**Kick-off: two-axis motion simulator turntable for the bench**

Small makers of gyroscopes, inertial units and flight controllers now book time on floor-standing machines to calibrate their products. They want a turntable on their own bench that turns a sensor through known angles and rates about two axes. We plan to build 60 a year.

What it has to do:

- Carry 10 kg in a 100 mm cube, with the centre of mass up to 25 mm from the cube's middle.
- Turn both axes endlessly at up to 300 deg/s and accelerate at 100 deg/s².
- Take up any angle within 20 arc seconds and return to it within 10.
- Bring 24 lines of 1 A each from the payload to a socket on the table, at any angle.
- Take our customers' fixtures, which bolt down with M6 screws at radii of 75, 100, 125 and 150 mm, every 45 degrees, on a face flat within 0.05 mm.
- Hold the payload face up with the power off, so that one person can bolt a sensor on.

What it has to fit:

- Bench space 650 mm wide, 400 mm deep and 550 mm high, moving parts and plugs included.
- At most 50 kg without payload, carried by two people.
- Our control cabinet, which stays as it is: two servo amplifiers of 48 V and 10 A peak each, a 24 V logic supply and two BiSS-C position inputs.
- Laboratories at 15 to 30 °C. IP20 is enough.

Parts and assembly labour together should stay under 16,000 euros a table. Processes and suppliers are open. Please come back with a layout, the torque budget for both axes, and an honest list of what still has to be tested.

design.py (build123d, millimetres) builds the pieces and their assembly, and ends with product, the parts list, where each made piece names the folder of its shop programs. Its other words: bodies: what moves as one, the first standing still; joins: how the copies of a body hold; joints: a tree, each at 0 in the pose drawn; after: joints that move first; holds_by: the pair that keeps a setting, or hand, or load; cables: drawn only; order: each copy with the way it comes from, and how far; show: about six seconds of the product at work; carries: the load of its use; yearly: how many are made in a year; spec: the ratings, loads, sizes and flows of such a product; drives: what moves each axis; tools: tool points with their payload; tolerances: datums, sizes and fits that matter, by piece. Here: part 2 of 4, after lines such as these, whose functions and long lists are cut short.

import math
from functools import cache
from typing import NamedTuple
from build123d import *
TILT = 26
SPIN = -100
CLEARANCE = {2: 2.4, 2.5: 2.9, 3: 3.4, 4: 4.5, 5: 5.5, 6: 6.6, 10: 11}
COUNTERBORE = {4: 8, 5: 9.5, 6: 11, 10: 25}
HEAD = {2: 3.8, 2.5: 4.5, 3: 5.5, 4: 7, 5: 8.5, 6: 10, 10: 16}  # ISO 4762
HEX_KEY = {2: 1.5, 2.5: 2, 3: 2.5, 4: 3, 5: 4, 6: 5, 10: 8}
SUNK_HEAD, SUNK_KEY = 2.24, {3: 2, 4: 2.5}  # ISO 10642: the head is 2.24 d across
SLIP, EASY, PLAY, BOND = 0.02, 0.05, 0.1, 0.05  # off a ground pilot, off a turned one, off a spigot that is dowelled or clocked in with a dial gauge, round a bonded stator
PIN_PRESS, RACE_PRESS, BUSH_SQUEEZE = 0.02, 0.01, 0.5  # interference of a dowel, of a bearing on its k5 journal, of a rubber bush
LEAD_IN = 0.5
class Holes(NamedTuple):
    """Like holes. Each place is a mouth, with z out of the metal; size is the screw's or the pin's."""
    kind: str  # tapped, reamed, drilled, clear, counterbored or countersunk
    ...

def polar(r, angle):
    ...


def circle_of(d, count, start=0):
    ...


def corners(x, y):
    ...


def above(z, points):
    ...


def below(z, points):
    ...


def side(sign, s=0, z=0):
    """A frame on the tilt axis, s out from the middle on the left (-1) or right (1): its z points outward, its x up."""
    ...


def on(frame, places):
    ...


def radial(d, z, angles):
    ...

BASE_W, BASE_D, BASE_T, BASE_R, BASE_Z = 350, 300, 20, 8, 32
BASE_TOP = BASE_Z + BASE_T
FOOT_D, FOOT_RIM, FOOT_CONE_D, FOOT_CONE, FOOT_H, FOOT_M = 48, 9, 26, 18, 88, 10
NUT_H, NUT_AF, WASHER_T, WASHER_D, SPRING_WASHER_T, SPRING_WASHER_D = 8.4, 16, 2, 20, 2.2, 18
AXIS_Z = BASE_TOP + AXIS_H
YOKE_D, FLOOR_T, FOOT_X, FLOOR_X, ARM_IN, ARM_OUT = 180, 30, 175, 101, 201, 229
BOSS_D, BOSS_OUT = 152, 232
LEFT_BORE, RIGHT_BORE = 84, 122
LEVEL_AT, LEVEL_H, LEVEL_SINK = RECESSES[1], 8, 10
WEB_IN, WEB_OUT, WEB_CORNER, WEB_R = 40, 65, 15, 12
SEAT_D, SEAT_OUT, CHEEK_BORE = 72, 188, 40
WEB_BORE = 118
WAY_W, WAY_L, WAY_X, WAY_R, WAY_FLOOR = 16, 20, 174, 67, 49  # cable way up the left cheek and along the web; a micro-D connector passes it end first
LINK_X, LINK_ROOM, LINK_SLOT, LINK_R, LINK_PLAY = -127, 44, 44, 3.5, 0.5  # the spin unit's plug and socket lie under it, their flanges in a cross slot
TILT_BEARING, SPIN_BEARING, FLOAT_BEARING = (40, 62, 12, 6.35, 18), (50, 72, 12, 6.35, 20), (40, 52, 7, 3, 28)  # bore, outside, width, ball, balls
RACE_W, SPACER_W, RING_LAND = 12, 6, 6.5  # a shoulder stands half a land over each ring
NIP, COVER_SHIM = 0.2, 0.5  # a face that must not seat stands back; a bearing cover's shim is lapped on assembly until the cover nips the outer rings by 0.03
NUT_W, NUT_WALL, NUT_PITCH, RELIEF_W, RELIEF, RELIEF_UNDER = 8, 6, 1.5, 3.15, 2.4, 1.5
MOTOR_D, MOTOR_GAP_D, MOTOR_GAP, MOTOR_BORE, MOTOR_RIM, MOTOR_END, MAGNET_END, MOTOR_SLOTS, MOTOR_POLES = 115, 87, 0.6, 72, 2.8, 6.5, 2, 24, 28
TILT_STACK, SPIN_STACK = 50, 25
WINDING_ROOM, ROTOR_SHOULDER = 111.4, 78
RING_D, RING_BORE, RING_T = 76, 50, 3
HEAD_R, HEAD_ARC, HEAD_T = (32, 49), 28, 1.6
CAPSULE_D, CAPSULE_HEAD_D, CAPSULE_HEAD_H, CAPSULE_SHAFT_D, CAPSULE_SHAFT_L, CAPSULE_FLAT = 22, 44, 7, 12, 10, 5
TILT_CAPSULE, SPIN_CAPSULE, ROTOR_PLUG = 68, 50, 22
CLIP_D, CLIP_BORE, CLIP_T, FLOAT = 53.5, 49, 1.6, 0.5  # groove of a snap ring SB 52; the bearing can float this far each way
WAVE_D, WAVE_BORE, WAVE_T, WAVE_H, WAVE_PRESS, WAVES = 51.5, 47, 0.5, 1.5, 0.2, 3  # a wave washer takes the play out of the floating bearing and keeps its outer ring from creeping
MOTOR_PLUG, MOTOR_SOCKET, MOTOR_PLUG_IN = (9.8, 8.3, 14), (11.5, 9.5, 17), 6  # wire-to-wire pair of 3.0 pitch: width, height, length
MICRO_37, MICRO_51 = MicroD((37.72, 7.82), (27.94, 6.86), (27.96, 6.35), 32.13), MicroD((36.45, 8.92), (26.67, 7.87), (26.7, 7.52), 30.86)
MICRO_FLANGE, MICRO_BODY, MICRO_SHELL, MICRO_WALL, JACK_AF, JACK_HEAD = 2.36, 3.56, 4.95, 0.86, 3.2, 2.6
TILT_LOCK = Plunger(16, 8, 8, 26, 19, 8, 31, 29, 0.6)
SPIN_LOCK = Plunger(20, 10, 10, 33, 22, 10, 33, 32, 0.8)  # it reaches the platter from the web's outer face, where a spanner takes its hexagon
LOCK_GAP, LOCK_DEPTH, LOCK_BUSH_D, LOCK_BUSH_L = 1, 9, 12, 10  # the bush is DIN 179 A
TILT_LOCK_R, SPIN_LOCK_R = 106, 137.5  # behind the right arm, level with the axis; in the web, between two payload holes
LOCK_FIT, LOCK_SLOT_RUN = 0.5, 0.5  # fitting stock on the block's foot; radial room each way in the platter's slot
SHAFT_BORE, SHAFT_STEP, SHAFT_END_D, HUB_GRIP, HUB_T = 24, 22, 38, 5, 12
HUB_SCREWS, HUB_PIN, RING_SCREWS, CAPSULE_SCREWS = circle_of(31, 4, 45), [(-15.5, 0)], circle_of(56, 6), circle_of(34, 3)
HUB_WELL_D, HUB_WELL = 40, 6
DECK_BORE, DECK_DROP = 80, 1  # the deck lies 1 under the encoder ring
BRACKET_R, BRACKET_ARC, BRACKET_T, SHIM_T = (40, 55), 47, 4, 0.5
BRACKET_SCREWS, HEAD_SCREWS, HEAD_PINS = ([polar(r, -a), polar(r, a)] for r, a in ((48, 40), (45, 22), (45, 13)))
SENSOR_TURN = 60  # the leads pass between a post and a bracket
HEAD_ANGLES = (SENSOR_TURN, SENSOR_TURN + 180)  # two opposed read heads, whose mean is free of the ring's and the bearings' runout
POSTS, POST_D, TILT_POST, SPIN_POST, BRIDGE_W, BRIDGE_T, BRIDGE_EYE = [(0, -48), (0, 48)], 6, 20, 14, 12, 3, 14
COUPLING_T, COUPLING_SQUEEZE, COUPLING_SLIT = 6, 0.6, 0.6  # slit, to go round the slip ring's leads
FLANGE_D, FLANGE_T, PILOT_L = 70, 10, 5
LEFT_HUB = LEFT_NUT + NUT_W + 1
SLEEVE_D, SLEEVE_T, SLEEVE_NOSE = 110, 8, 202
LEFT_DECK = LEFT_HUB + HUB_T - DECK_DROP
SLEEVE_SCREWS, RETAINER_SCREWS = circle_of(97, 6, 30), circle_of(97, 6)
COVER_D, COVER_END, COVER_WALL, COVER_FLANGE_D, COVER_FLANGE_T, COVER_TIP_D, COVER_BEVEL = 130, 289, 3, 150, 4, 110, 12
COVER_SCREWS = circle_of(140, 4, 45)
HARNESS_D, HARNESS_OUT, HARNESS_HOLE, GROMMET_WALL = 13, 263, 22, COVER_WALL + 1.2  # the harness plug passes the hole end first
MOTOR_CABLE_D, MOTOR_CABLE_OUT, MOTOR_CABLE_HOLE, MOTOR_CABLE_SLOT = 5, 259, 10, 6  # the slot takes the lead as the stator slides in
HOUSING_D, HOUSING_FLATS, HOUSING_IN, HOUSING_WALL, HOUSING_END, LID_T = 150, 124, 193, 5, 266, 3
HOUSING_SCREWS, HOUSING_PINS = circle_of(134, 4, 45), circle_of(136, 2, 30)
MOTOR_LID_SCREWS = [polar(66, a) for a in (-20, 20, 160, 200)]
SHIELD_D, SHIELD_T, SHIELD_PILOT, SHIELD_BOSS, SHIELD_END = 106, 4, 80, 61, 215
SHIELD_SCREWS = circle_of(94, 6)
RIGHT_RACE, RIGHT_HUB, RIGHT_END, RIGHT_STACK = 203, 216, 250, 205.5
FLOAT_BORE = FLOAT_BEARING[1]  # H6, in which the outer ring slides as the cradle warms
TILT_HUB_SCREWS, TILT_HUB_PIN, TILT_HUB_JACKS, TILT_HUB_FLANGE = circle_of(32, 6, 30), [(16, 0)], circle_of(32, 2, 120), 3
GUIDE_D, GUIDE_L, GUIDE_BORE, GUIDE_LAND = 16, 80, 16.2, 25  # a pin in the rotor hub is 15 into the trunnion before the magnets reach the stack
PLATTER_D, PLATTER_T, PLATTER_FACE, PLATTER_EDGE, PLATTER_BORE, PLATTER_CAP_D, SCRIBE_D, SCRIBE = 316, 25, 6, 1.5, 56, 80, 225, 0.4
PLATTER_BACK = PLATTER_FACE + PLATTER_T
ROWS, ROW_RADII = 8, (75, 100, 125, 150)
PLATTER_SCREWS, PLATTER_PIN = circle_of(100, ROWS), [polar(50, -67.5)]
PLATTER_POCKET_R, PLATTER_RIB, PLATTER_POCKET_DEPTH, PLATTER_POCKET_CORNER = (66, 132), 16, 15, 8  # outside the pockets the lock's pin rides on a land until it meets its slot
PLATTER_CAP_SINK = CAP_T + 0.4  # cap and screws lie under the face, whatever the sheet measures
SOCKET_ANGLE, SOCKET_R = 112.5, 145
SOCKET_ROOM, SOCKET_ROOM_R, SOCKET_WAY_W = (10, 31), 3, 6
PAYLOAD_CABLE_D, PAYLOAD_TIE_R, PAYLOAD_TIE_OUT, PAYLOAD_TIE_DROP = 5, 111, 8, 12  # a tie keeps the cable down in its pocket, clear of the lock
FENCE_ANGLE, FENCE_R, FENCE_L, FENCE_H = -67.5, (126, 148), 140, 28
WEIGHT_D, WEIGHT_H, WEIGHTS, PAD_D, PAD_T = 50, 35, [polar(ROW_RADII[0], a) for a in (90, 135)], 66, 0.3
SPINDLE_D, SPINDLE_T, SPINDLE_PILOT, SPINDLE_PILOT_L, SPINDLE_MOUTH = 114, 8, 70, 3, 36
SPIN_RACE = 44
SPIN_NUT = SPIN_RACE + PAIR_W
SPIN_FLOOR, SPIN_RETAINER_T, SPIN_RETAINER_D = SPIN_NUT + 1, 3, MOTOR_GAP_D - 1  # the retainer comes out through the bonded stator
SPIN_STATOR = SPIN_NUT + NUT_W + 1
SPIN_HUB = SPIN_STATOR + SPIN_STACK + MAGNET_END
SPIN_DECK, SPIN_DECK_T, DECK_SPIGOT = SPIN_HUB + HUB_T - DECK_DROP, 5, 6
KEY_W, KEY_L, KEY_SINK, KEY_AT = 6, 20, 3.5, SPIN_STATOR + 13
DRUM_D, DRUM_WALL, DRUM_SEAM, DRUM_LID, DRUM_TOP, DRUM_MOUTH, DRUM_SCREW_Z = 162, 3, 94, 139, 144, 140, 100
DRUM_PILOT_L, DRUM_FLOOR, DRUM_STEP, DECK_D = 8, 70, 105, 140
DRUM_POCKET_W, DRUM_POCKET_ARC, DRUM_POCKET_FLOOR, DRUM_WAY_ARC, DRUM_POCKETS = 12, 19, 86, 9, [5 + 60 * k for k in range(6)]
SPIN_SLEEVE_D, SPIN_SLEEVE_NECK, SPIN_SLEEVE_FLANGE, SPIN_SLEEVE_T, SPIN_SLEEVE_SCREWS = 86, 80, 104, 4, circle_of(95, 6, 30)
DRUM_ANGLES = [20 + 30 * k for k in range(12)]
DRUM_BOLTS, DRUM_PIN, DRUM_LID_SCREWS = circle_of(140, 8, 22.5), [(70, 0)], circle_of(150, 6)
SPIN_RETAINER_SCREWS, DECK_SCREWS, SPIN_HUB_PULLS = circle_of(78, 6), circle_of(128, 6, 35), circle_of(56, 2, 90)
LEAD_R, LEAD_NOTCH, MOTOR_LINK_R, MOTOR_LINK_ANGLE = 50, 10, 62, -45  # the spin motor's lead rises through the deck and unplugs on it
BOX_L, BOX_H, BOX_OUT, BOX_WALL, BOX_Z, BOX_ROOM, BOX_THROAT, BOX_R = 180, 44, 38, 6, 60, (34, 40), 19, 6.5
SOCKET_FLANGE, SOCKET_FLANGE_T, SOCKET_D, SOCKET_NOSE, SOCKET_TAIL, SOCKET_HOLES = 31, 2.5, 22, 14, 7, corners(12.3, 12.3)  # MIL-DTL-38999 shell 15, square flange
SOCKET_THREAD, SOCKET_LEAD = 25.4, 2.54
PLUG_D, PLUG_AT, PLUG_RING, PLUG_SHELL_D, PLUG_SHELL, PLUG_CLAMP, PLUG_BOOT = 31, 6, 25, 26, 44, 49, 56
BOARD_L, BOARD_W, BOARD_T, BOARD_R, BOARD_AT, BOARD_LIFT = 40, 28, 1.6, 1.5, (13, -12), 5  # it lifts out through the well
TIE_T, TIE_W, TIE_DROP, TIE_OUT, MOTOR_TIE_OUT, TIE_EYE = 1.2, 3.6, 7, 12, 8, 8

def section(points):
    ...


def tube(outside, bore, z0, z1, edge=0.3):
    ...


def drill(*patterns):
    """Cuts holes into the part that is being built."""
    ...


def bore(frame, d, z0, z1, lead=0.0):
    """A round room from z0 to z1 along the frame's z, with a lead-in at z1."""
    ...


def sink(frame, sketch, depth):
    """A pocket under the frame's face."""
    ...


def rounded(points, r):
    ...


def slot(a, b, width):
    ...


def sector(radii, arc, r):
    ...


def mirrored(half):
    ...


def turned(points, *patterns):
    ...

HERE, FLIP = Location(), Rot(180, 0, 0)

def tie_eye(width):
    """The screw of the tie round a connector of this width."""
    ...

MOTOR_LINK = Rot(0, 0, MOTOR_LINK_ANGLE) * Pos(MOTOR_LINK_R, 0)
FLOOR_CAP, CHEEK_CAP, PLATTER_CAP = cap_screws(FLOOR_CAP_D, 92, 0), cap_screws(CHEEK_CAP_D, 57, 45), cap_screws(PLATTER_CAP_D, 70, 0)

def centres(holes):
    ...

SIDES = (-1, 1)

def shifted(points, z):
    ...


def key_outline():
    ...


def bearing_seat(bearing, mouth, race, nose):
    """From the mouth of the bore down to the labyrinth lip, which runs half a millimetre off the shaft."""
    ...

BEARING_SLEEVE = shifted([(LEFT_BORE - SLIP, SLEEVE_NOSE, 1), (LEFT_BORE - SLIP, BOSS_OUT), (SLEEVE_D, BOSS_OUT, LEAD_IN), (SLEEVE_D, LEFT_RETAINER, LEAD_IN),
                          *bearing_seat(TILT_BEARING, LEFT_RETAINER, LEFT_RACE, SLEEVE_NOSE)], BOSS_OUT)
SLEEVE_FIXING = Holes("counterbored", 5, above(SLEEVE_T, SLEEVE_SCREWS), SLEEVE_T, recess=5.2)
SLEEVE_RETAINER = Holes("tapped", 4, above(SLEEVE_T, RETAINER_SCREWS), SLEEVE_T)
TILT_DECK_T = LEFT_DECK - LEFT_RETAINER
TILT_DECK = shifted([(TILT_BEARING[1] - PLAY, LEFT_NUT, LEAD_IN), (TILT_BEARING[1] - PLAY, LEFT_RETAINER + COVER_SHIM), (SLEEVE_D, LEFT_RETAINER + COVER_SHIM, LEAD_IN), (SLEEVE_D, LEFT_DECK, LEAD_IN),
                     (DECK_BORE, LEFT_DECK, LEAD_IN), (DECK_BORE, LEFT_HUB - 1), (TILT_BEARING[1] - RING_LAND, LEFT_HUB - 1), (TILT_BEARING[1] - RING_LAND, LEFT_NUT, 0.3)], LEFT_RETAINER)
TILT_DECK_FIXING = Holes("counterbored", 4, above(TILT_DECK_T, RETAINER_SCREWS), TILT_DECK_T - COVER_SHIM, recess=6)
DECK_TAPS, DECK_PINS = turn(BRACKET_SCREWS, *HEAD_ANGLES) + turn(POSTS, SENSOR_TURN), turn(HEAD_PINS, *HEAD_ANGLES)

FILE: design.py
TILT_DECK_SENSORS = Holes("tapped", 3, above(TILT_DECK_T, DECK_TAPS), 8.5, False)
TILT_DECK_PINS = Holes("reamed", 3 + SLIP, above(TILT_DECK_T, DECK_PINS), 3, False)
ENCODER_COVER = shifted([(COVER_D - 2 * COVER_WALL, BOSS_OUT, LEAD_IN), (COVER_FLANGE_D, BOSS_OUT, 0.3), (COVER_FLANGE_D, BOSS_OUT + COVER_FLANGE_T, LEAD_IN), (COVER_D, BOSS_OUT + COVER_FLANGE_T),
                         (COVER_D, COVER_END - COVER_BEVEL), (COVER_TIP_D, COVER_END), (0, COVER_END), (0, COVER_END - COVER_WALL), (COVER_TIP_D - COVER_WALL, COVER_END - COVER_WALL),
                         (COVER_D - 2 * COVER_WALL, COVER_END - COVER_BEVEL - 1)], BOSS_OUT)
COVER_FIXING = Holes("countersunk", 3, above(COVER_FLANGE_T, COVER_SCREWS), COVER_FLANGE_T)
COVER_CABLE = Holes("drilled", HARNESS_HOLE, radial(COVER_D, HARNESS_OUT - BOSS_OUT, [180]), COVER_WALL + 1.5)


def make_bearing_sleeve():
    return turned(BEARING_SLEEVE, SLEEVE_FIXING, SLEEVE_RETAINER)


def make_tilt_deck():
    return turned(TILT_DECK, TILT_DECK_FIXING, TILT_DECK_SENSORS, TILT_DECK_PINS)


def cover_shim(outside, bearing, screw, places):
    return turned([(bearing[1] + 0.6, 0), (outside, 0), (outside, COVER_SHIM), (bearing[1] + 0.6, COVER_SHIM)], Holes("clear", screw, above(COVER_SHIM, places), COVER_SHIM))


def make_tilt_deck_shim():
    return cover_shim(SLEEVE_D, TILT_BEARING, 4, RETAINER_SCREWS)


def make_encoder_cover():
    return turned(ENCODER_COVER, COVER_FIXING, COVER_CABLE)


# ---------------------------------------------------------------- sensor pieces of both axes
HUB_TOP = HUB_T + RING_T - 0.5
ENCODER_HUB = [(SHAFT_END_D, 0, LEAD_IN), (RING_D, 0, LEAD_IN), (RING_D, HUB_T, 0.3), (RING_BORE - PLAY, HUB_T), (RING_BORE - PLAY, HUB_TOP, LEAD_IN), (HUB_WELL_D, HUB_TOP, 0.3),
               (HUB_WELL_D, HUB_TOP - HUB_WELL), (SHAFT_BORE + 0.5, HUB_TOP - HUB_WELL, 0.3), (SHAFT_BORE + 0.5, HUB_GRIP), (SHAFT_END_D, HUB_GRIP)]
HUB_FIXING = Holes("clear", 3, above(HUB_TOP - HUB_WELL, HUB_SCREWS), HUB_TOP - HUB_WELL - HUB_GRIP)
HUB_DOWEL = HUB_FIXING._replace(kind="reamed", size=3 + SLIP, places=above(HUB_TOP - HUB_WELL, HUB_PIN))
HUB_RING = Holes("tapped", 2.5, above(HUB_T, RING_SCREWS), 6.5, False)  # the ring is clocked in on its loose spigot before these screws are tightened
BRACKET_FIXING = Holes("clear", 3, above(BRACKET_T, BRACKET_SCREWS), BRACKET_T)
BRACKET_HEAD = Holes("tapped", 2.5, above(BRACKET_T, HEAD_SCREWS), BRACKET_T)
BRACKET_PINS = Holes("reamed", 3 - PIN_PRESS, above(BRACKET_T, HEAD_PINS), BRACKET_T)  # their dowels locate the bracket on the deck and the head on the bracket
BRIDGE_FIXING = Holes("clear", 3, above(BRIDGE_T, POSTS), BRIDGE_T)
BRIDGE_CAPSULE = Holes("clear", 3, above(BRIDGE_T, CAPSULE_SCREWS), BRIDGE_T)
SHIM_HOLES = [Holes("clear", size, above(SHIM_T, places), SHIM_T) for size, places in ((2.5, HEAD_SCREWS), (3, HEAD_PINS))]


def make_encoder_hub():
    return turned(ENCODER_HUB, HUB_FIXING, HUB_DOWEL, HUB_RING)


def bracket_outline():
    return sector(BRACKET_R, BRACKET_ARC, 3)


def make_read_head_bracket():
    with BuildPart() as bracket:
        extrude(bracket_outline(), BRACKET_T)
        drill(BRACKET_FIXING, BRACKET_HEAD, BRACKET_PINS)
    return bracket.part


def make_read_head_shim():
    with BuildPart() as shim:
        extrude(sector((BRACKET_R[0] + 1, HEAD_R[1]), HEAD_ARC, 2), SHIM_T)
        drill(*SHIM_HOLES)
    return shim.part


def make_slip_ring_bridge():
    with BuildPart() as bridge:
        with BuildSketch() as shape:
            Circle(CAPSULE_HEAD_D / 2)
            SlotCenterToCenter(2 * POSTS[1][1], BRIDGE_W, rotation=90)
            fillet(shape.vertices().filter_by(lambda v: abs(v.X) > 1 and 1 < abs(v.Y) < CAPSULE_HEAD_D / 2), 5)
            Circle(BRIDGE_EYE / 2, mode=Mode.SUBTRACT)
        extrude(amount=BRIDGE_T)
        drill(BRIDGE_FIXING, BRIDGE_CAPSULE)
    return bridge.part


def flatted(d, flat):
    with BuildSketch(mode=Mode.PRIVATE) as shape:
        Circle(d / 2)
        with Locations((flat + d / 2, 0)):
            Rectangle(d, d, mode=Mode.SUBTRACT)
    return shape.sketch


def make_slip_ring_coupling():
    with BuildPart() as coupling:
        with BuildSketch():
            Circle((SHAFT_BORE + COUPLING_SQUEEZE) / 2)
            add(flatted(CAPSULE_SHAFT_D - COUPLING_SQUEEZE, CAPSULE_FLAT - COUPLING_SQUEEZE / 2), mode=Mode.SUBTRACT)
            Rectangle(SHAFT_BORE, COUPLING_SLIT, align=(Align.MAX, Align.CENTER), mode=Mode.SUBTRACT)
        extrude(amount=COUPLING_T)
    return coupling.part


# ---------------------------------------------------------------- right-hand side: tilt motor and floating bearing
HOUSING_L = HOUSING_END - ARM_OUT
MOTOR_HOUSING = shifted([(RIGHT_BORE - PLAY, HOUSING_IN, 1), (RIGHT_BORE - PLAY, ARM_OUT), (HOUSING_D, ARM_OUT, 0.3), (HOUSING_D, HOUSING_END, 0.2), (MOTOR_D + BOND, HOUSING_END, LEAD_IN), (MOTOR_D + BOND, RIGHT_STACK),
                         (WINDING_ROOM, RIGHT_STACK), (WINDING_ROOM, HOUSING_IN + HOUSING_WALL), (SHIELD_PILOT, HOUSING_IN + HOUSING_WALL), (SHIELD_PILOT, HOUSING_IN, LEAD_IN)], ARM_OUT)
HOUSING_FIXING = Holes("counterbored", 6, above(HOUSING_L, HOUSING_SCREWS), HOUSING_L, recess=9)
HOUSING_DOWELS = Holes("reamed", 5 + SLIP, above(HOUSING_L, HOUSING_PINS), HOUSING_L)
HOUSING_LID = Holes("tapped", 3, above(HOUSING_L, MOTOR_LID_SCREWS), 7, False)
HOUSING_SHIELD = Holes("tapped", 3, below(HOUSING_IN - ARM_OUT, SHIELD_SCREWS), HOUSING_WALL)
HOUSING_CABLE = Holes("drilled", MOTOR_CABLE_HOLE, radial(HOUSING_D, MOTOR_CABLE_OUT - ARM_OUT, [180]), (HOUSING_D - MOTOR_D) / 2 + 1)
MOTOR_LID = [(0, -1.5), (MOTOR_D - PLAY, -1.5, LEAD_IN), (MOTOR_D - PLAY, 0), (HOUSING_D, 0, 0.2), (HOUSING_D, LID_T, LEAD_IN), (0, LID_T)]
MOTOR_LID_FIXING = Holes("countersunk", 3, above(LID_T, MOTOR_LID_SCREWS), LID_T)
CLIP_AT = RIGHT_RACE + FLOAT_BEARING[2] + WAVE_H
FLOATING_SLEEVE = shifted([(SHIELD_D, HOUSING_IN - SHIELD_T, LEAD_IN), (SHIELD_D, HOUSING_IN, 0.3), (SHIELD_PILOT - SLIP, HOUSING_IN), (SHIELD_PILOT - SLIP, RIGHT_RACE - 1, LEAD_IN), (SHIELD_BOSS, RIGHT_RACE - 1),
                           (SHIELD_BOSS, SHIELD_END, LEAD_IN), (FLOAT_BORE, SHIELD_END, LEAD_IN), (FLOAT_BORE, CLIP_AT + CLIP_T), (CLIP_D, CLIP_AT + CLIP_T), (CLIP_D, CLIP_AT), (FLOAT_BORE, CLIP_AT),
                           (FLOAT_BORE, RIGHT_RACE - FLOAT), (CLIP_BORE, RIGHT_RACE - FLOAT), (CLIP_BORE, SEAT_OUT + FLANGE_T + 1), (FLANGE_D + 2, SEAT_OUT + FLANGE_T + 1), (FLANGE_D + 2, HOUSING_IN - SHIELD_T, LEAD_IN)], HOUSING_IN)
SHIELD_FIXING = Holes("countersunk", 3, below(-SHIELD_T, SHIELD_SCREWS), SHIELD_T)
TILT_ROTOR_AT, TILT_ROTOR_END = RIGHT_STACK - MAGNET_END, RIGHT_STACK + TILT_STACK + MAGNET_END
TILT_HUB_TOP = TILT_ROTOR_END + TILT_HUB_FLANGE - RIGHT_HUB
TILT_ROTOR_HUB = shifted([(MOTOR_BORE - 0.03, TILT_ROTOR_AT, LEAD_IN), (MOTOR_BORE - 0.03, TILT_ROTOR_END), (ROTOR_SHOULDER, TILT_ROTOR_END, 0.3), (ROTOR_SHOULDER, TILT_ROTOR_END + TILT_HUB_FLANGE, LEAD_IN),
                          (0, TILT_ROTOR_END + TILT_HUB_FLANGE), (0, RIGHT_END), (FLOAT_BEARING[0], RIGHT_END), (FLOAT_BEARING[0], RIGHT_HUB, LEAD_IN),
                          (SHIELD_BOSS + 3, RIGHT_HUB), (SHIELD_BOSS + 3, TILT_ROTOR_AT, LEAD_IN)], RIGHT_HUB)
TILT_HUB_WEB = RIGHT_HUB + TILT_HUB_TOP - RIGHT_END
TILT_HUB_FIXING = Holes("counterbored", 4, above(TILT_HUB_TOP, TILT_HUB_SCREWS), TILT_HUB_WEB, recess=4.5)  # the heads are sunk: hub and lid stay 4 apart
TILT_HUB_GUIDE = Holes("reamed", GUIDE_D - PIN_PRESS, [Pos(0, 0, TILT_HUB_TOP)], TILT_HUB_WEB)
TILT_HUB_JACKING = Holes("tapped", 4, above(TILT_HUB_TOP, TILT_HUB_JACKS), TILT_HUB_WEB)  # two long screws bear on the trunnion's end, let the rotor in against its magnets and push it out again
TILT_HUB_DOWEL = Holes("reamed", 4 + SLIP, above(TILT_HUB_TOP, TILT_HUB_PIN), TILT_HUB_WEB)


def cut_flats(z0, z1):
    with Locations((0, (HOUSING_FLATS + HOUSING_D) / 2, (z0 + z1) / 2), (0, -(HOUSING_FLATS + HOUSING_D) / 2, (z0 + z1) / 2)):
        Box(HOUSING_D, HOUSING_D, z1 - z0, mode=Mode.SUBTRACT)


def lead_slot():
    return slot((-MOTOR_D / 2 + 2, 0), (-HOUSING_D / 2 - 2, 0), MOTOR_CABLE_SLOT)


def make_motor_housing():
    with BuildPart() as housing:
        revolve(section(MOTOR_HOUSING), Axis.Z)
        cut_flats(0, HOUSING_L)
        sink(Pos(0, 0, HOUSING_L), lead_slot(), HOUSING_END - MOTOR_CABLE_OUT)
        drill(HOUSING_FIXING, HOUSING_DOWELS, HOUSING_LID, HOUSING_SHIELD, HOUSING_CABLE)
    return housing.part


def make_motor_lid():
    with BuildPart() as lid:
        revolve(section(MOTOR_LID), Axis.Z)
        cut_flats(0, LID_T)
        drill(MOTOR_LID_FIXING)
    return lid.part


def make_floating_sleeve():
    return turned(FLOATING_SLEEVE, SHIELD_FIXING)


def make_tilt_rotor_hub():
    return turned(TILT_ROTOR_HUB, TILT_HUB_FIXING, TILT_HUB_DOWEL, TILT_HUB_GUIDE, TILT_HUB_JACKING)


# ---------------------------------------------------------------- spin unit
DRUM_BORE, DECK_SEAT, DRUM_FACE = DRUM_D - 2 * DRUM_WALL, SPIN_DECK - SPIN_DECK_T, WEB_OUT - DRUM_PILOT_L
SPIN_HOUSING = shifted([(SPIN_SLEEVE_D, DRUM_FACE, LEAD_IN), (WEB_BORE - PLAY, DRUM_FACE, 1), (WEB_BORE - PLAY, WEB_OUT), (DRUM_D, WEB_OUT, LEAD_IN), (DRUM_D, DRUM_SEAM, 0.3),
                        (DRUM_BORE - PLAY, DRUM_SEAM), (DRUM_BORE - PLAY, DRUM_STEP, 1), (DECK_D, DRUM_STEP), (DECK_D, DECK_SEAT, LEAD_IN), (MOTOR_D + BOND, DECK_SEAT, LEAD_IN),
                        (MOTOR_D + BOND, SPIN_STATOR), (WINDING_ROOM, SPIN_STATOR), (WINDING_ROOM, DRUM_FLOOR), (SPIN_SLEEVE_D, DRUM_FLOOR, 0.3)], WEB_OUT)
SPIN_SLEEVE_NOSE, SPIN_SLEEVE_END = PLATTER_BACK + SPINDLE_T + 1, SPIN_FLOOR - COVER_SHIM
SPIN_SLEEVE = shifted([(SPIN_SLEEVE_NECK, SPIN_SLEEVE_NOSE, 1), (SPIN_SLEEVE_NECK, DRUM_FACE - SPIN_SLEEVE_T), (SPIN_SLEEVE_FLANGE, DRUM_FACE - SPIN_SLEEVE_T, LEAD_IN), (SPIN_SLEEVE_FLANGE, DRUM_FACE, 0.3),
                       (SPIN_SLEEVE_D - SLIP, DRUM_FACE), (SPIN_SLEEVE_D - SLIP, SPIN_SLEEVE_END, LEAD_IN),
                       *bearing_seat(SPIN_BEARING, SPIN_SLEEVE_END, SPIN_RACE, SPIN_SLEEVE_NOSE)], DRUM_FACE)  # steel, so that it grows with the bearings as the motor warms it
SPIN_SLEEVE_FIXING = Holes("clear", 4, below(-SPIN_SLEEVE_T, SPIN_SLEEVE_SCREWS), SPIN_SLEEVE_T)
SPIN_SLEEVE_RETAINER = Holes("tapped", 3, above(SPIN_SLEEVE_END - DRUM_FACE, SPIN_RETAINER_SCREWS), 7, False)
DRUM_FIXING = Holes("tapped", 6, below(0, DRUM_BOLTS), 14, False)
DRUM_DOWEL = Holes("reamed", 5 + SLIP, below(0, DRUM_PIN), 7, False)
DRUM_SLEEVE = Holes("tapped", 4, below(-DRUM_PILOT_L, SPIN_SLEEVE_SCREWS), DRUM_FLOOR - DRUM_FACE)
DRUM_DECK = Holes("tapped", 4, above(DECK_SEAT - WEB_OUT, DECK_SCREWS), 9, False)
DRUM_COVER = Holes("tapped", 3, radial(DRUM_BORE, DRUM_SCREW_Z - WEB_OUT, DRUM_ANGLES), DRUM_BORE / 2 - WAY_R - DRUM_POCKET_W / 2 + LEAD_IN)
SPIN_RETAINER = shifted([(SPIN_BEARING[1] - PLAY, SPIN_NUT, 0.3), (SPIN_BEARING[1] - PLAY, SPIN_FLOOR), (SPIN_RETAINER_D, SPIN_FLOOR, 0.3), (SPIN_RETAINER_D, SPIN_FLOOR + SPIN_RETAINER_T, 0.3),
                         (SPIN_BEARING[1] - RING_LAND, SPIN_FLOOR + SPIN_RETAINER_T, 0.3), (SPIN_BEARING[1] - RING_LAND, SPIN_NUT, 0.3)], SPIN_FLOOR)
SPIN_RETAINER_FIXING = Holes("countersunk", 3, above(SPIN_RETAINER_T, SPIN_RETAINER_SCREWS), SPIN_RETAINER_T)
SPIN_ROTOR_AT, NUT_ROOM = SPIN_STATOR - MAGNET_END, SPIN_BEARING[0] + 2 * NUT_WALL + 2
SPIN_ROTOR_HUB = shifted([(ROTOR_SHOULDER, SPIN_ROTOR_AT - 2, 0.3), (ROTOR_SHOULDER, SPIN_ROTOR_AT, 0.3), (MOTOR_BORE - 0.03, SPIN_ROTOR_AT), (MOTOR_BORE - 0.03, SPIN_HUB, LEAD_IN), (SHAFT_END_D, SPIN_HUB, LEAD_IN),
                          (SHAFT_END_D, SPIN_STATOR, LEAD_IN), (NUT_ROOM, SPIN_STATOR), (NUT_ROOM, SPIN_ROTOR_AT - 2, LEAD_IN)], SPIN_STATOR)
KEYWAY_TO = SHAFT_END_D / 2 + 2.8  # DIN 6885
SPIN_HUB_PULLING = Holes("tapped", 5, above(SPIN_HUB - SPIN_STATOR, SPIN_HUB_PULLS), 10, False)  # for the puller that lets the rotor in and draws it out
SPIN_DECK_PLATE = shifted([(MOTOR_D - PLAY, DECK_SEAT - DECK_SPIGOT, 0.3), (MOTOR_D - PLAY, DECK_SEAT), (DECK_D, DECK_SEAT, 0.3), (DECK_D, SPIN_DECK, LEAD_IN), (DECK_BORE, SPIN_DECK, LEAD_IN),
                           (DECK_BORE, DECK_SEAT), (WINDING_ROOM, DECK_SEAT), (WINDING_ROOM, DECK_SEAT - DECK_SPIGOT, 0.3)], DECK_SEAT)  # centred in the housing's bore for the stator
DECK_FIXING = Holes("countersunk", 4, above(SPIN_DECK_T, DECK_SCREWS), SPIN_DECK_T)
DECK_SENSORS = Holes("tapped", 3, above(SPIN_DECK_T, DECK_TAPS) + [Pos(0, 0, SPIN_DECK_T) * MOTOR_LINK * tie_eye(MOTOR_SOCKET[0])], SPIN_DECK_T)
DECK_DOWELS = Holes("reamed", 3 + SLIP, above(SPIN_DECK_T, DECK_PINS), SPIN_DECK_T)
SPIN_COVER = shifted([(DRUM_BORE, DRUM_SEAM, LEAD_IN), (DRUM_D, DRUM_SEAM, 0.3), (DRUM_D, DRUM_LID, 0.3), (DRUM_MOUTH, DRUM_LID, LEAD_IN), (DRUM_MOUTH, DRUM_LID - 6, 0.3), (DRUM_BORE, DRUM_LID - 6)], DRUM_SEAM)
SPIN_COVER_FIXING = Holes("countersunk", 3, radial(DRUM_D, DRUM_SCREW_Z - DRUM_SEAM, DRUM_ANGLES), DRUM_WALL + 0.5, recess=0.1)
SPIN_COVER_LID = Holes("tapped", 3, above(DRUM_LID - DRUM_SEAM, DRUM_LID_SCREWS), 6)
SPIN_LID_T = DRUM_TOP - DRUM_LID
SPIN_LID = [(0, 3), (DRUM_MOUTH - 8, 3), (DRUM_MOUTH - 8, -2, 0.3), (DRUM_MOUTH - PLAY, -2, LEAD_IN), (DRUM_MOUTH - PLAY, 0), (DRUM_D, 0, 0.3), (DRUM_D, SPIN_LID_T, 1), (0, SPIN_LID_T)]
SPIN_LID_FIXING = Holes("countersunk", 3, above(SPIN_LID_T, DRUM_LID_SCREWS), SPIN_LID_T)


def drum_pocket(middle, arc):
    with BuildSketch(mode=Mode.PRIVATE) as pocket:
        SlotArc(Edge.make_circle(WAY_R, start_angle=middle - arc, end_angle=middle + arc), DRUM_POCKET_W)
    return pocket.sketch


def make_spin_housing():
    with BuildPart() as housing:
        revolve(section(SPIN_HOUSING), Axis.Z)
        for angle in DRUM_POCKETS:
            sink(Pos(0, 0, DECK_SEAT - WEB_OUT) * Rot(0, 0, angle - 180), drum_pocket(180, DRUM_POCKET_ARC), DECK_SEAT - DRUM_POCKET_FLOOR)
        extrude(drum_pocket(180, DRUM_WAY_ARC), DRUM_POCKET_FLOOR - WEB_OUT, dir=(0, 0, 1), mode=Mode.SUBTRACT)  # cable way, which the spin unit's plug passes end first
        drill(DRUM_FIXING, DRUM_DOWEL, DRUM_SLEEVE, DRUM_DECK, DRUM_COVER)
    return housing.part


def make_spin_sleeve():
    return turned(SPIN_SLEEVE, SPIN_SLEEVE_FIXING, SPIN_SLEEVE_RETAINER)


def make_spin_retainer():
    return turned(SPIN_RETAINER, SPIN_RETAINER_FIXING)


def make_spin_retainer_shim():
    return cover_shim(SPIN_RETAINER_D, SPIN_BEARING, 3, SPIN_RETAINER_SCREWS)


def make_spin_rotor_hub():
    with BuildPart() as hub:
        revolve(section(SPIN_ROTOR_HUB), Axis.Z)
        Box(KEYWAY_TO, KEY_W, SPIN_HUB - SPIN_STATOR, align=(Align.MIN, Align.CENTER, Align.MIN), mode=Mode.SUBTRACT)
        drill(SPIN_HUB_PULLING)
    return hub.part


def deck_notches():
    """Open to the rim for the loom and to the bore for the motor's lead, so that no plug has to be threaded."""
    inner = WAY_R - DRUM_POCKET_W / 2
    return [Pos(-inner - WAY_L / 2, 0) * rounded(corners(WAY_L / 2, WAY_L / 2), LINK_R), slot((DECK_BORE / 2 - 2, 0), (LEAD_R, 0), LEAD_NOTCH)]


def make_spin_deck():
    with BuildPart() as deck:
        revolve(section(SPIN_DECK_PLATE), Axis.Z)
        for notch in deck_notches():
            sink(Pos(0, 0, SPIN_DECK_T), notch, SPIN_DECK_T)
        drill(DECK_FIXING, DECK_SENSORS, DECK_DOWELS)
    return deck.part


def make_spin_cover():
    return turned(SPIN_COVER, SPIN_COVER_FIXING, SPIN_COVER_LID)


def make_spin_lid():
    return turned(SPIN_LID, SPIN_LID_FIXING)


# ---------------------------------------------------------------- platter (its origin is the middle of the payload face)
PLATTER = [(PLATTER_CAP_D, 0, 0.3), (PLATTER_D, 0, PLATTER_EDGE), (PLATTER_D, PLATTER_T, 1), (SPINDLE_PILOT, PLATTER_T, LEAD_IN), (SPINDLE_PILOT, PLATTER_T - SPINDLE_PILOT_L - 1),
           (PLATTER_BORE, PLATTER_T - SPINDLE_PILOT_L - 1), (PLATTER_BORE, PLATTER_CAP_SINK), (PLATTER_CAP_D, PLATTER_CAP_SINK)]
PLATTER_GRID = Holes("tapped", 6, below(0, [p for r in ROW_RADII for p in circle_of(2 * r, ROWS)]), 13, False)
PLATTER_FIXING = Holes("counterbored", 6, below(0, PLATTER_SCREWS), PLATTER_T, recess=7)
PLATTER_DOWEL = Holes("reamed", 5 - PIN_PRESS, above(PLATTER_T, PLATTER_PIN), 7, False)
PLATTER_CAP_HOLES = Holes("tapped", 3, below(PLATTER_CAP_SINK, centres(PLATTER_CAP[1])), 7, False)
SOCKET_SEAT = Rot(0, 0, SOCKET_ANGLE) * Pos(SOCKET_R, 0) * Rot(180, 0, 90)
SOCKET_SCREWS, SOCKET_T, SOCKET_PLAY = circle_of(MICRO_37.pitch, 2), MICRO_FLANGE, 0.25
PLATTER_SOCKET = Holes("tapped", 2, on(SOCKET_SEAT, above(-SOCKET_T, SOCKET_SCREWS)), 5, False)
PLATTER_TIE = Holes("tapped", 3, [Rot(0, 0, SOCKET_ANGLE) * Pos(PAYLOAD_TIE_R - PAYLOAD_TIE_DROP, 0, PLATTER_T - PLATTER_POCKET_DEPTH) * Rot(0, 0, 180)], 6, False)
PLATTER_GROOVE_W, PLATTER_GROOVE_DEPTH = 8, 11


def platter_pocket():
    """Between the first two rows of holes."""
    with BuildSketch(mode=Mode.PRIVATE) as pocket:
        Circle(PLATTER_POCKET_R[1])
        Circle(PLATTER_POCKET_R[0], mode=Mode.SUBTRACT)
        with Locations(polar(PLATTER_RIB / 2 / math.sin(math.pi / ROWS), 180 / ROWS)):
            Polygon((0, 0), (PLATTER_D, 0), polar(PLATTER_D, 360 / ROWS), align=None, mode=Mode.INTERSECT)
        fillet(pocket.vertices(), PLATTER_POCKET_CORNER)
    return pocket.sketch


def platter_groove():
    """Leads the payload cable from the bore into the socket's pocket."""
    with BuildSketch(mode=Mode.PRIVATE) as groove:
        SlotCenterPoint(polar((PLATTER_BORE / 2 + PLATTER_POCKET_R[0]) / 2, SOCKET_ANGLE), polar(PLATTER_POCKET_R[0] + PLATTER_GROOVE_W / 2, SOCKET_ANGLE), PLATTER_GROOVE_W)
    return groove.sketch


def lock_slot():  # it points at the axis, so that only its flanks bear on the lock's pin
    return slot((SPIN_LOCK_R - LOCK_SLOT_RUN, 0), (SPIN_LOCK_R + LOCK_SLOT_RUN, 0), SPIN_LOCK.pin + EASY)


def socket_room():
    """Behind the socket, with a way for its cable through the land. Both are too narrow for the lock's pin."""
    with BuildSketch(mode=Mode.PRIVATE) as room:
        with Locations((SOCKET_R, 0)):
            RectangleRounded(*SOCKET_ROOM, SOCKET_ROOM_R)
        add(slot((PLATTER_POCKET_R[1] - SOCKET_WAY_W / 2, 0), (SOCKET_R, 0), SOCKET_WAY_W))
    return Rot(0, 0, SOCKET_ANGLE) * room.sketch


def socket_cutouts():
    """Recess and window for a 37-way micro-D socket, which passes the window end first on its leads."""
    half = MICRO_37.flange[1] / 2 + 0.4
    return [rounded(corners(length / 2 + SOCKET_PLAY, half), 1.6) for length in (MICRO_37.flange[0], MICRO_37.body[0])]

def make_platter():
    with BuildPart() as platter:
        revolve(section(PLATTER), Axis.Z)
        revolve(section([(SCRIBE_D - 2 * SCRIBE, 0), (SCRIBE_D + 2 * SCRIBE, 0), (SCRIBE_D, SCRIBE)]), Axis.Z, mode=Mode.SUBTRACT)
        for k in range(ROWS):
            sink(Pos(0, 0, PLATTER_T) * Rot(0, 0, 360 * k / ROWS), platter_pocket(), PLATTER_POCKET_DEPTH)
        sink(Pos(0, 0, PLATTER_T), platter_groove(), PLATTER_GROOVE_DEPTH)
        sink(Pos(0, 0, PLATTER_T), socket_room(), PLATTER_POCKET_DEPTH)
        sink(Pos(0, 0, PLATTER_T), lock_slot(), SPIN_LOCK.travel)
        recess, window = socket_cutouts()
        sink(SOCKET_SEAT, recess, SOCKET_T)
        sink(SOCKET_SEAT, window, PLATTER_T - PLATTER_POCKET_DEPTH)
        drill(PLATTER_GRID, PLATTER_FIXING, PLATTER_DOWEL, PLATTER_CAP_HOLES, PLATTER_SOCKET, PLATTER_TIE)
    return platter.part


FENCE_FIXING = Holes("counterbored", 6, below(-FENCE_H, [polar(ROW_RADII[-1], s * 180 / ROWS) for s in SIDES]), FENCE_H, recess=7)
FENCE_SPARE = FENCE_FIXING._replace(places=below(-FENCE_H, [(136, s * 29) for s in SIDES]))


def fence_outline():
    with BuildSketch(mode=Mode.PRIVATE) as shape:
        with Locations((sum(FENCE_R) / 2, 0)):
            Rectangle(FENCE_R[1] - FENCE_R[0], FENCE_L)
        Circle(PLATTER_D / 2 - PLATTER_EDGE, mode=Mode.INTERSECT)
    return shape.sketch


def make_locating_bar():
    with BuildPart() as bar:
        extrude(fence_outline(), -FENCE_H)
        drill(FENCE_FIXING, FENCE_SPARE)
    return bar.part


TRIM_WEIGHT = [(6, 0, 0.3), (WEIGHT_D, 0, LEAD_IN), (WEIGHT_D, WEIGHT_H, 1), (6, WEIGHT_H, 0.3)]  # tapped M6 right through


def make_trim_weight():
    return turned(TRIM_WEIGHT)


def make_weight_pad():
    with BuildPart() as pad:
        with BuildSketch():
            with Locations(*WEIGHTS):
                RegularPolygon(PAD_D / 2, 8, rotation=10)
                Circle(CLEARANCE[6] / 2, mode=Mode.SUBTRACT)
        extrude(amount=PAD_T)
    return pad.part


# ---------------------------------------------------------------- bought: fasteners
def hex_socket(z, key, depth):
    with BuildSketch(Plane.XY.offset(z), mode=Mode.PRIVATE) as socket:
        RegularPolygon(key / 2, 6, major_radius=False)
    extrude(socket.sketch, -depth, mode=Mode.SUBTRACT)


@cache
def make_cap_screw(d, length):  # ISO 4762
    with BuildPart() as screw:
        revolve(section([(0, -length), (d, -length, 0.1 * d), (d, 0), (HEAD[d], 0), (HEAD[d], d, 0.1 * d), (0, d)]), Axis.Z)
        hex_socket(d, HEX_KEY[d], 0.55 * d)
    return screw.part


@cache
def make_sunk_screw(d, length):  # ISO 10642
    with BuildPart() as screw:
        revolve(section([(0, -length), (d, -length, 0.1 * d), (d, (1 - SUNK_HEAD) * d / 2), (SUNK_HEAD * d, 0), (0, 0)]), Axis.Z)
        hex_socket(0, SUNK_KEY[d], 0.44 * d)
    return screw.part


def make_stud(d, length):  # ISO 4026
    with BuildPart() as stud:
        revolve(section([(0, -length), (d, -length, 0.1 * d), (d, 0), (0, 0)]), Axis.Z)
        hex_socket(0, d / 2, 0.6 * d)
    return stud.part


@cache
def make_dowel(d, length):  # ISO 2338
    return turned([(0, 0), (d, 0, 0.1 * d), (d, length, 0.1 * d), (0, length)])


def make_nut():  # ISO 4032 M10
    with BuildPart() as nut:
        with BuildSketch():
            RegularPolygon(NUT_AF / 2, 6, major_radius=False)
        extrude(amount=NUT_H)
        revolve(section([(FOOT_M, 0), (NUT_AF, 0), (NUT_AF + 3, 1.2), (NUT_AF + 3, NUT_H - 1.2), (NUT_AF, NUT_H), (FOOT_M, NUT_H)]), Axis.Z, mode=Mode.INTERSECT)
    return nut.part


@cache
def make_sleeve(outside, inside, length):  # washers and spacers
    return turned([(inside, 0), (outside, 0), (outside, length), (inside, length)])


def make_spring_washer():
    with BuildPart() as washer:
        revolve(section(tube(SPRING_WASHER_D, FOOT_M + 0.2, 0, SPRING_WASHER_T)), Axis.Z, 355)
    return washer.part


def make_key():  # DIN 6885 A
    with BuildPart() as key:
        extrude(key_outline(), KEY_W)
    return key.part


def make_retaining_ring():
    with BuildPart() as ring:
        revolve(section(tube(CLIP_D, CLIP_BORE, 0, CLIP_T - PLAY, 0.1)), Axis.Z, 330)
    return ring.part


def make_wave_washer():
    def rim(d):
        rise = (WAVE_H + WAVE_PRESS - WAVE_T) / 2
        return Edge.make_spline([Vector(*polar(d / 2, a), rise * (1 - math.cos(math.radians(WAVES * a))) - WAVE_PRESS) for a in range(0, 360, 10)], periodic=True)
    with BuildPart() as washer:
        add(Solid.extrude(Face.make_surface_from_curves(rim(WAVE_BORE), rim(WAVE_D)), (0, 0, WAVE_T)))
    return washer.part


def make_foot():
    return turned([(0, 0), (FOOT_D, 0, LEAD_IN), (FOOT_D, FOOT_RIM), (FOOT_CONE_D, FOOT_CONE), (FOOT_M, FOOT_CONE), (FOOT_M, FOOT_H, 1), (0, FOOT_H)])


def make_level():
    d = COUNTERBORE[10] - 2 * PLAY
    return turned([(0, 0), (d, 0, 0.3), (d, LEVEL_H, 0.3), (d - 5, LEVEL_H), (d - 5, LEVEL_H - 1), (0, LEVEL_H - 0.3)])


def make_cable_bush(hole, inside, length):
    """z runs from its flange into the wall. The hole squeezes it shut on the cable."""
    return turned([(inside, -1.5), (hole + 3, -1.5, LEAD_IN), (hole + 3, 0), (hole + BUSH_SQUEEZE, 0), (hole + BUSH_SQUEEZE, length, LEAD_IN), (inside, length)])


def make_grommet():
    wall = GROMMET_WALL
    return turned([(HARNESS_D + 2, -1.2), (HARNESS_HOLE + 3, -1.2, 0.4), (HARNESS_HOLE + 3, 0), (HARNESS_HOLE, 0), (HARNESS_HOLE, wall), (HARNESS_HOLE + 1.6, wall), (HARNESS_HOLE, wall + 1), (HARNESS_D + 2, wall + 1)])


def make_cable_tie(d, out, screw=4, drop=TIE_DROP):
    with BuildPart() as tie:
        with BuildSketch():
            with Locations((-drop / 2, 0)):
                SlotCenterToCenter(drop, TIE_EYE)
            Circle(CLEARANCE[screw] / 2, mode=Mode.SUBTRACT)
        extrude(amount=TIE_T)
        with BuildSketch(Plane.YZ.offset(-drop)):
            with Locations((0, out / 2)):
                Rectangle(4, out)
            with Locations((0, out + d / 2 + 2)):
                Rectangle(5, 4)
            with Locations((0, out)):
                Circle(d / 2 + TIE_T)
                Circle(d / 2 + 0.2, mode=Mode.SUBTRACT)
        extrude(amount=TIE_W / 2, both=True)
    return tie.part


def make_plug_tie(width, height):
    """Drawn tight round a connector that lies along y."""
    with BuildPart() as tie:
        with BuildSketch(Plane.XZ), Locations((0, TIE_T + height / 2)):
            RectangleRounded(width + 2 * TIE_T, height + 2 * TIE_T, TIE_T)
            Rectangle(width, height, mode=Mode.SUBTRACT)
        extrude(amount=TIE_W / 2, both=True)
        with BuildSketch(), Locations(tie_eye(width)):
            Circle(TIE_EYE / 2)
            Rectangle(TIE_EYE + TIE_T, TIE_W, align=(Align.MIN, Align.CENTER))
            Circle(CLEARANCE[3] / 2, mode=Mode.SUBTRACT)
        extrude(amount=TIE_T)
    return tie.part


def make_lock_body(lock):
    with BuildPart() as body:
        revolve(section([(0, -lock.thread), (lock.m, -lock.thread, 0.9), (lock.m, 0), (0, 0)]), Axis.Z)
        with BuildSketch():
            RegularPolygon(lock.flats / 2, 6, major_radius=False)
        extrude(amount=lock.hexagon)
        bore(HERE, lock.pin + 0.06, -lock.thread, lock.hexagon)
    return body.part


def make_lock_plunger(lock):
    """With its pin out."""
    low, r, h = lock.hexagon + 0.3, lock.knob_d / 2, lock.knob_h
    with BuildPart() as plunger:
        revolve(section([(0, -lock.thread - lock.travel), (lock.pin, -lock.thread - lock.travel, lock.tip), (lock.pin, low), (0, low)]), Axis.Z)
        with BuildSketch(Plane.XZ):
            with BuildLine():
                neck = Spline((0.62 * r, low), (0.94 * r, low + 0.55 * h), tangents=((-0.1, 1), (1, 0.9)))
                rim = ThreePointArc(neck @ 1, (r, low + 0.65 * h), (0.93 * r, low + 0.76 * h))
                crown = Spline(rim @ 1, (0, low + h), tangents=((-0.6, 0.5), (-1, 0)))
                Polyline(crown @ 1, (0, low), neck @ 0)
            make_face()
        revolve(axis=Axis.Z)
    return plunger.part


def make_lock_bush():
    return turned(tube(LOCK_BUSH_D, TILT_LOCK.pin + SLIP, 0, LOCK_BUSH_L, LEAD_IN))


# ---------------------------------------------------------------- bought: bearings, motors, encoders and slip rings
def race(bearing, outer):
    """One ring with its groove; the outer ring of an angular contact bearing has no shoulder at the top."""
    d, outside, width, ball, _ = bearing
    pitch = (d + outside) / 2
    with BuildPart() as ring:
        revolve(section(tube(outside, pitch + 0.6 * ball, 0, width, 0.4) if outer else tube(pitch - 0.6 * ball, d, 0, width, 0.4)), Axis.Z)
        with Locations((0, 0, width / 2)):
            Torus(pitch / 2, 0.52 * ball, mode=Mode.SUBTRACT)
            if outer and bearing != FLOAT_BEARING:
                Cylinder((pitch + 0.9 * ball) / 2, width, align=(Align.CENTER, Align.CENTER, Align.MIN), mode=Mode.SUBTRACT)
    return ring.part


@cache
def make_outer_ring(bearing):
    return race(bearing, True)


@cache
def make_inner_ring(bearing):
    return race(bearing, False)


@cache
def make_balls(bearing):
    d, outside, width, ball, count = bearing
    pitch = (d + outside) / 2
    with BuildPart() as balls:
        revolve(section([(pitch + a * 0.35 * ball, width / 2 + b * ball) for a, b in ((-1, -0.2), (1, -0.2), (1, 0.6), (-1, 0.6))]), Axis.Z)  # cage
        with Locations((0, 0, width / 2)), PolarLocations(pitch / 2, count):
            Sphere(ball / 2)
    return balls.part


def make_stator(stack):
    with BuildPart() as stator:
        revolve(section(tube(MOTOR_D, MOTOR_GAP_D, 0, stack, 0.4)), Axis.Z)
        with Locations((0, 0, stack / 2)), PolarLocations(MOTOR_GAP_D / 2, MOTOR_SLOTS):
            Box(2.4, 1.2, stack, mode=Mode.SUBTRACT)  # slot mouths
    return stator.part


def make_windings(stack):
    outside, inside = MOTOR_D - 2 * MOTOR_RIM, MOTOR_GAP_D + 2.6
    with BuildPart() as windings:
        for root, tip in ((0, -MOTOR_END), (stack, stack + MOTOR_END)):
            revolve(section([(inside, root), (outside, root), (outside, tip, 2), (inside, tip, 2)]), Axis.Z)
            with Locations((0, 0, tip)), PolarLocations((outside + inside) / 4, MOTOR_SLOTS, 180 / MOTOR_SLOTS):
                Box(outside - inside, 1.2, 1.5 * MOTOR_END, mode=Mode.SUBTRACT)  # between the coils
    return windings.part


def make_rotor(stack):
    with BuildPart() as rotor:
        revolve(section(tube(MOTOR_GAP_D - 2 * MOTOR_GAP, MOTOR_BORE, -MAGNET_END, stack + MAGNET_END, 0.4)), Axis.Z)
        with Locations((0, 0, stack / 2)), PolarLocations(MOTOR_GAP_D / 2, MOTOR_POLES):
            Box(8, 0.5, stack + 2 * MAGNET_END, mode=Mode.SUBTRACT)  # between the magnets
    return rotor.part


RING_FIXING = Holes("clear", 2.5, above(RING_T, RING_SCREWS), RING_T)
HEAD_FIXING = Holes("clear", 2.5, above(HEAD_T, HEAD_SCREWS), HEAD_T)
HEAD_DOWELS = Holes("reamed", 3 + SLIP, above(HEAD_T, HEAD_PINS), HEAD_T)
HEAD_PLUG, HEAD_PLUG_AT = (7, 11, 4.5), 42
CAPSULE_HOLES = Holes("tapped", 3, above(CAPSULE_HEAD_H, CAPSULE_SCREWS), CAPSULE_HEAD_H)


def make_encoder_ring():
    return turned(tube(RING_D, RING_BORE, 0, RING_T), RING_FIXING)


def make_read_head():
    with BuildPart() as head:
        extrude(sector(HEAD_R, HEAD_ARC, 2), HEAD_T)
        with Locations((HEAD_PLUG_AT, 0, HEAD_T + HEAD_PLUG[2] / 2)):
            Box(*HEAD_PLUG)  # keyed socket
        drill(HEAD_FIXING, HEAD_DOWELS)
    return head.part


def make_slip_ring_body(length):
    return turned([(CAPSULE_SHAFT_D + PLAY, -length), (CAPSULE_D, -length, LEAD_IN), (CAPSULE_D, 0), (CAPSULE_HEAD_D, 0, LEAD_IN), (CAPSULE_HEAD_D, CAPSULE_HEAD_H, LEAD_IN),
                   (0, CAPSULE_HEAD_H), (0, 0), (CAPSULE_SHAFT_D + PLAY, 0)], CAPSULE_HOLES)


def make_slip_ring_rotor(length):
    with BuildPart() as rotor:
        revolve(section([(0, -length), (CAPSULE_SHAFT_D, -length), (CAPSULE_SHAFT_D, -PLAY), (0, -PLAY)]), Axis.Z)
        extrude(Pos(0, 0, -length) * flatted(CAPSULE_SHAFT_D, CAPSULE_FLAT), -CAPSULE_SHAFT_L)
    return rotor.part


# ---------------------------------------------------------------- bought: connectors
SOCKET_FIXING = Holes("clear", 3, above(SOCKET_FLANGE_T, SOCKET_HOLES), SOCKET_FLANGE_T)
PAYLOAD_FIXING = Holes("clear", 2, above(0, SOCKET_SCREWS), MICRO_FLANGE)
JACKPOST_H, JACKPOST_L = 4.8, 6


def make_panel_socket():
    with BuildPart() as socket:
        extrude(rounded(corners(SOCKET_FLANGE / 2, SOCKET_FLANGE / 2), 3), SOCKET_FLANGE_T)
        revolve(section([(0, -SOCKET_TAIL), (SOCKET_D, -SOCKET_TAIL, LEAD_IN), (SOCKET_D, 0), (SOCKET_THREAD, 0), (SOCKET_THREAD, SOCKET_NOSE, LEAD_IN),
                         (SOCKET_D, SOCKET_NOSE), (SOCKET_D, PLUG_AT), (0, PLUG_AT)]), Axis.Z)
        drill(SOCKET_FIXING)
    return socket.part


def make_plug():
    ribs = [point for z in (11, 16) for point in ((PLUG_D, z, 0.6), (PLUG_D - 3, z), (PLUG_D - 3, z + 2), (PLUG_D, z + 2, 0.6))]
    return turned([(SOCKET_THREAD, 0), (PLUG_D, 0, 1), *ribs, (PLUG_D, PLUG_RING - 3, 1), (PLUG_SHELL_D - 2, PLUG_RING - 3), (PLUG_SHELL_D - 2, PLUG_RING), (PLUG_SHELL_D, PLUG_RING, LEAD_IN),
                   (PLUG_SHELL_D, PLUG_SHELL, 2), (0, PLUG_SHELL), (0, SOCKET_NOSE - PLUG_AT), (SOCKET_THREAD, SOCKET_NOSE - PLUG_AT)])


def make_plug_clamp():
    with BuildPart() as clamp:
        with BuildSketch(Plane.XY.offset(PLUG_SHELL)):
            Circle(10)
            RectangleRounded(6, PLUG_SHELL_D + 2, 1.5)
            Circle(8.5, mode=Mode.SUBTRACT)
        extrude(amount=PLUG_CLAMP - PLUG_SHELL)
    return clamp.part


def make_plug_boot(d):
    return turned([(d + 0.2, PLUG_SHELL), (17, PLUG_SHELL), (17, PLUG_BOOT, 1), (d + 0.2, PLUG_BOOT)])


def d_shell(size, less=0):
    x, y = (v / 2 - less for v in size.shell)
    return rounded(mirrored([(x - 2 * y * math.tan(math.radians(10)), -y), (x, y)]), 2.4 - less)


def micro_d(size, socket):
    """Flange, body and shell, into the part that is being built; z runs from the flange's face toward the mate."""
    extrude(rounded(corners(*(v / 2 for v in size.flange)), 1.5), -MICRO_FLANGE)
    extrude(rounded(corners(*(v / 2 for v in size.body)), 1), -MICRO_FLANGE - MICRO_BODY)
    extrude(d_shell(size, 0 if socket else MICRO_WALL), MICRO_SHELL - 0.3 * (not socket))
    if socket:
        sink(Pos(0, 0, MICRO_SHELL), d_shell(size, MICRO_WALL), MICRO_SHELL - 0.3)


def make_payload_socket():
    with BuildPart() as socket:
        micro_d(MICRO_37, True)
        drill(PAYLOAD_FIXING)
    return socket.part


def make_jackpost():
    with BuildPart() as post:
        revolve(section([(0, -JACKPOST_L), (2, -JACKPOST_L, 0.2), (2, 0), (0, 0)]), Axis.Z)
        with BuildSketch():
            RegularPolygon(JACK_AF / 2, 6, major_radius=False, rotation=30)
        extrude(amount=JACKPOST_H)
        bore(HERE, 2, 1, JACKPOST_H)
    return post.part


def make_link_socket():
    with BuildPart() as socket:
        micro_d(MICRO_51, True)
        with BuildSketch(), Locations(*circle_of(MICRO_51.pitch, 2)):
            RegularPolygon(JACK_AF / 2, 6, major_radius=False, rotation=30)  # jackposts
        extrude(amount=MICRO_SHELL)
    return socket.part


def make_link_plug():
    with BuildPart() as plug:
        micro_d(MICRO_51, False)
        with Locations(*above(-MICRO_FLANGE - JACK_HEAD / 2, circle_of(MICRO_51.pitch, 2))):
            Cylinder(JACK_AF / 2, JACK_HEAD)  # heads of the jackscrews
    return plug.part


MOTOR_PLUG_AT = MOTOR_SOCKET[2] - MOTOR_PLUG_IN


def make_motor_socket():
    with BuildPart() as socket:
        Box(*MOTOR_SOCKET, align=(Align.CENTER, Align.CENTER, Align.MIN))
        with Locations((0, 0, MOTOR_PLUG_AT)):
            Box(*MOTOR_PLUG, align=(Align.CENTER, Align.CENTER, Align.MIN), mode=Mode.SUBTRACT)
    return socket.part


def make_motor_plug():
    with BuildPart() as plug:
        with Locations((0, 0, MOTOR_PLUG_AT)):
            Box(*MOTOR_PLUG, align=(Align.CENTER, Align.CENTER, Align.MIN))
        with Locations((0, MOTOR_PLUG[1] / 2, MOTOR_SOCKET[2])):
            Box(4, 2, MOTOR_PLUG_IN, align=(Align.CENTER, Align.MIN, Align.MIN))  # latch
    return plug.part


def make_platter_plug():
    return turned([(0, 0), (CAPSULE_SHAFT_D - 1, 0, LEAD_IN), (CAPSULE_SHAFT_D - 1, 6 - ROTOR_PLUG), (7, -ROTOR_PLUG), (0, -ROTOR_PLUG)])


# ---------------------------------------------------------------- where the pieces lie
BASE, YOKE, AXIS = Pos(0, 0, BASE_Z), Pos(0, 0, BASE_TOP), Pos(0, 0, AXIS_Z)
CRADLE = AXIS * Rot(-TILT, 0, 0)
TABLE = CRADLE * Rot(0, 0, SPIN)
FACE = TABLE * Pos(0, 0, PLATTER_FACE)
BOX = side(1, BASE_W / 2, BOX_Z)
BOARD = YOKE * Pos(*BOARD_AT, BOARD_LIFT)


def left(s, link=AXIS):
    return link * side(-1, s)


def right(s, link=AXIS):
    return link * side(1, s)


def up(z, link=CRADLE):
    return link * Pos(0, 0, z)


def lying(x, z, s):
    """The socket of a mated micro-D pair whose middle is at x, z; it faces left (-1) or right (1)."""
    return Plane((x - s * MICRO_SHELL / 2, 0, z), x_dir=(0, 1, 0), z_dir=(s, 0, 0)).location


def pair(frame):
    """Two angular contact bearings, back to back."""
    return [frame * Pos(0, 0, RACE_W) * FLIP, frame * Pos(0, 0, RACE_W + SPACER_W)]


def screws(frames, holes, length):
    screw = (make_sunk_screw if holes.kind == "countersunk" else make_cap_screw)(holes.size, length)
    return [frame * seat * screw for frame in (frames if isinstance(frames, list) else [frames]) for seat in holes.seats]


def dowels(frame, holes, length):
    return [frame * place * Pos(0, 0, -holes.depth + LEAD_IN) * make_dowel(round(holes.size), length) for place in holes.places]


def copies(frames, piece):
    return [frame * piece for frame in frames]


DECKS, POST_H = [left(LEFT_DECK), up(SPIN_DECK)], (TILT_POST, SPIN_POST)
HUBS = [left(LEFT_HUB, CRADLE), up(SPIN_HUB, TABLE)]
RINGS = [up(HUB_T, hub) for hub in HUBS]
BRACKETS = [deck * Rot(0, 0, angle) for deck in DECKS for angle in HEAD_ANGLES]
HEADS = [up(BRACKET_T + SHIM_T, bracket) for bracket in BRACKETS]
TURNED = Rot(0, 0, SENSOR_TURN)
BRIDGES = [up(h, deck) * TURNED for h, deck in zip(POST_H, DECKS)]
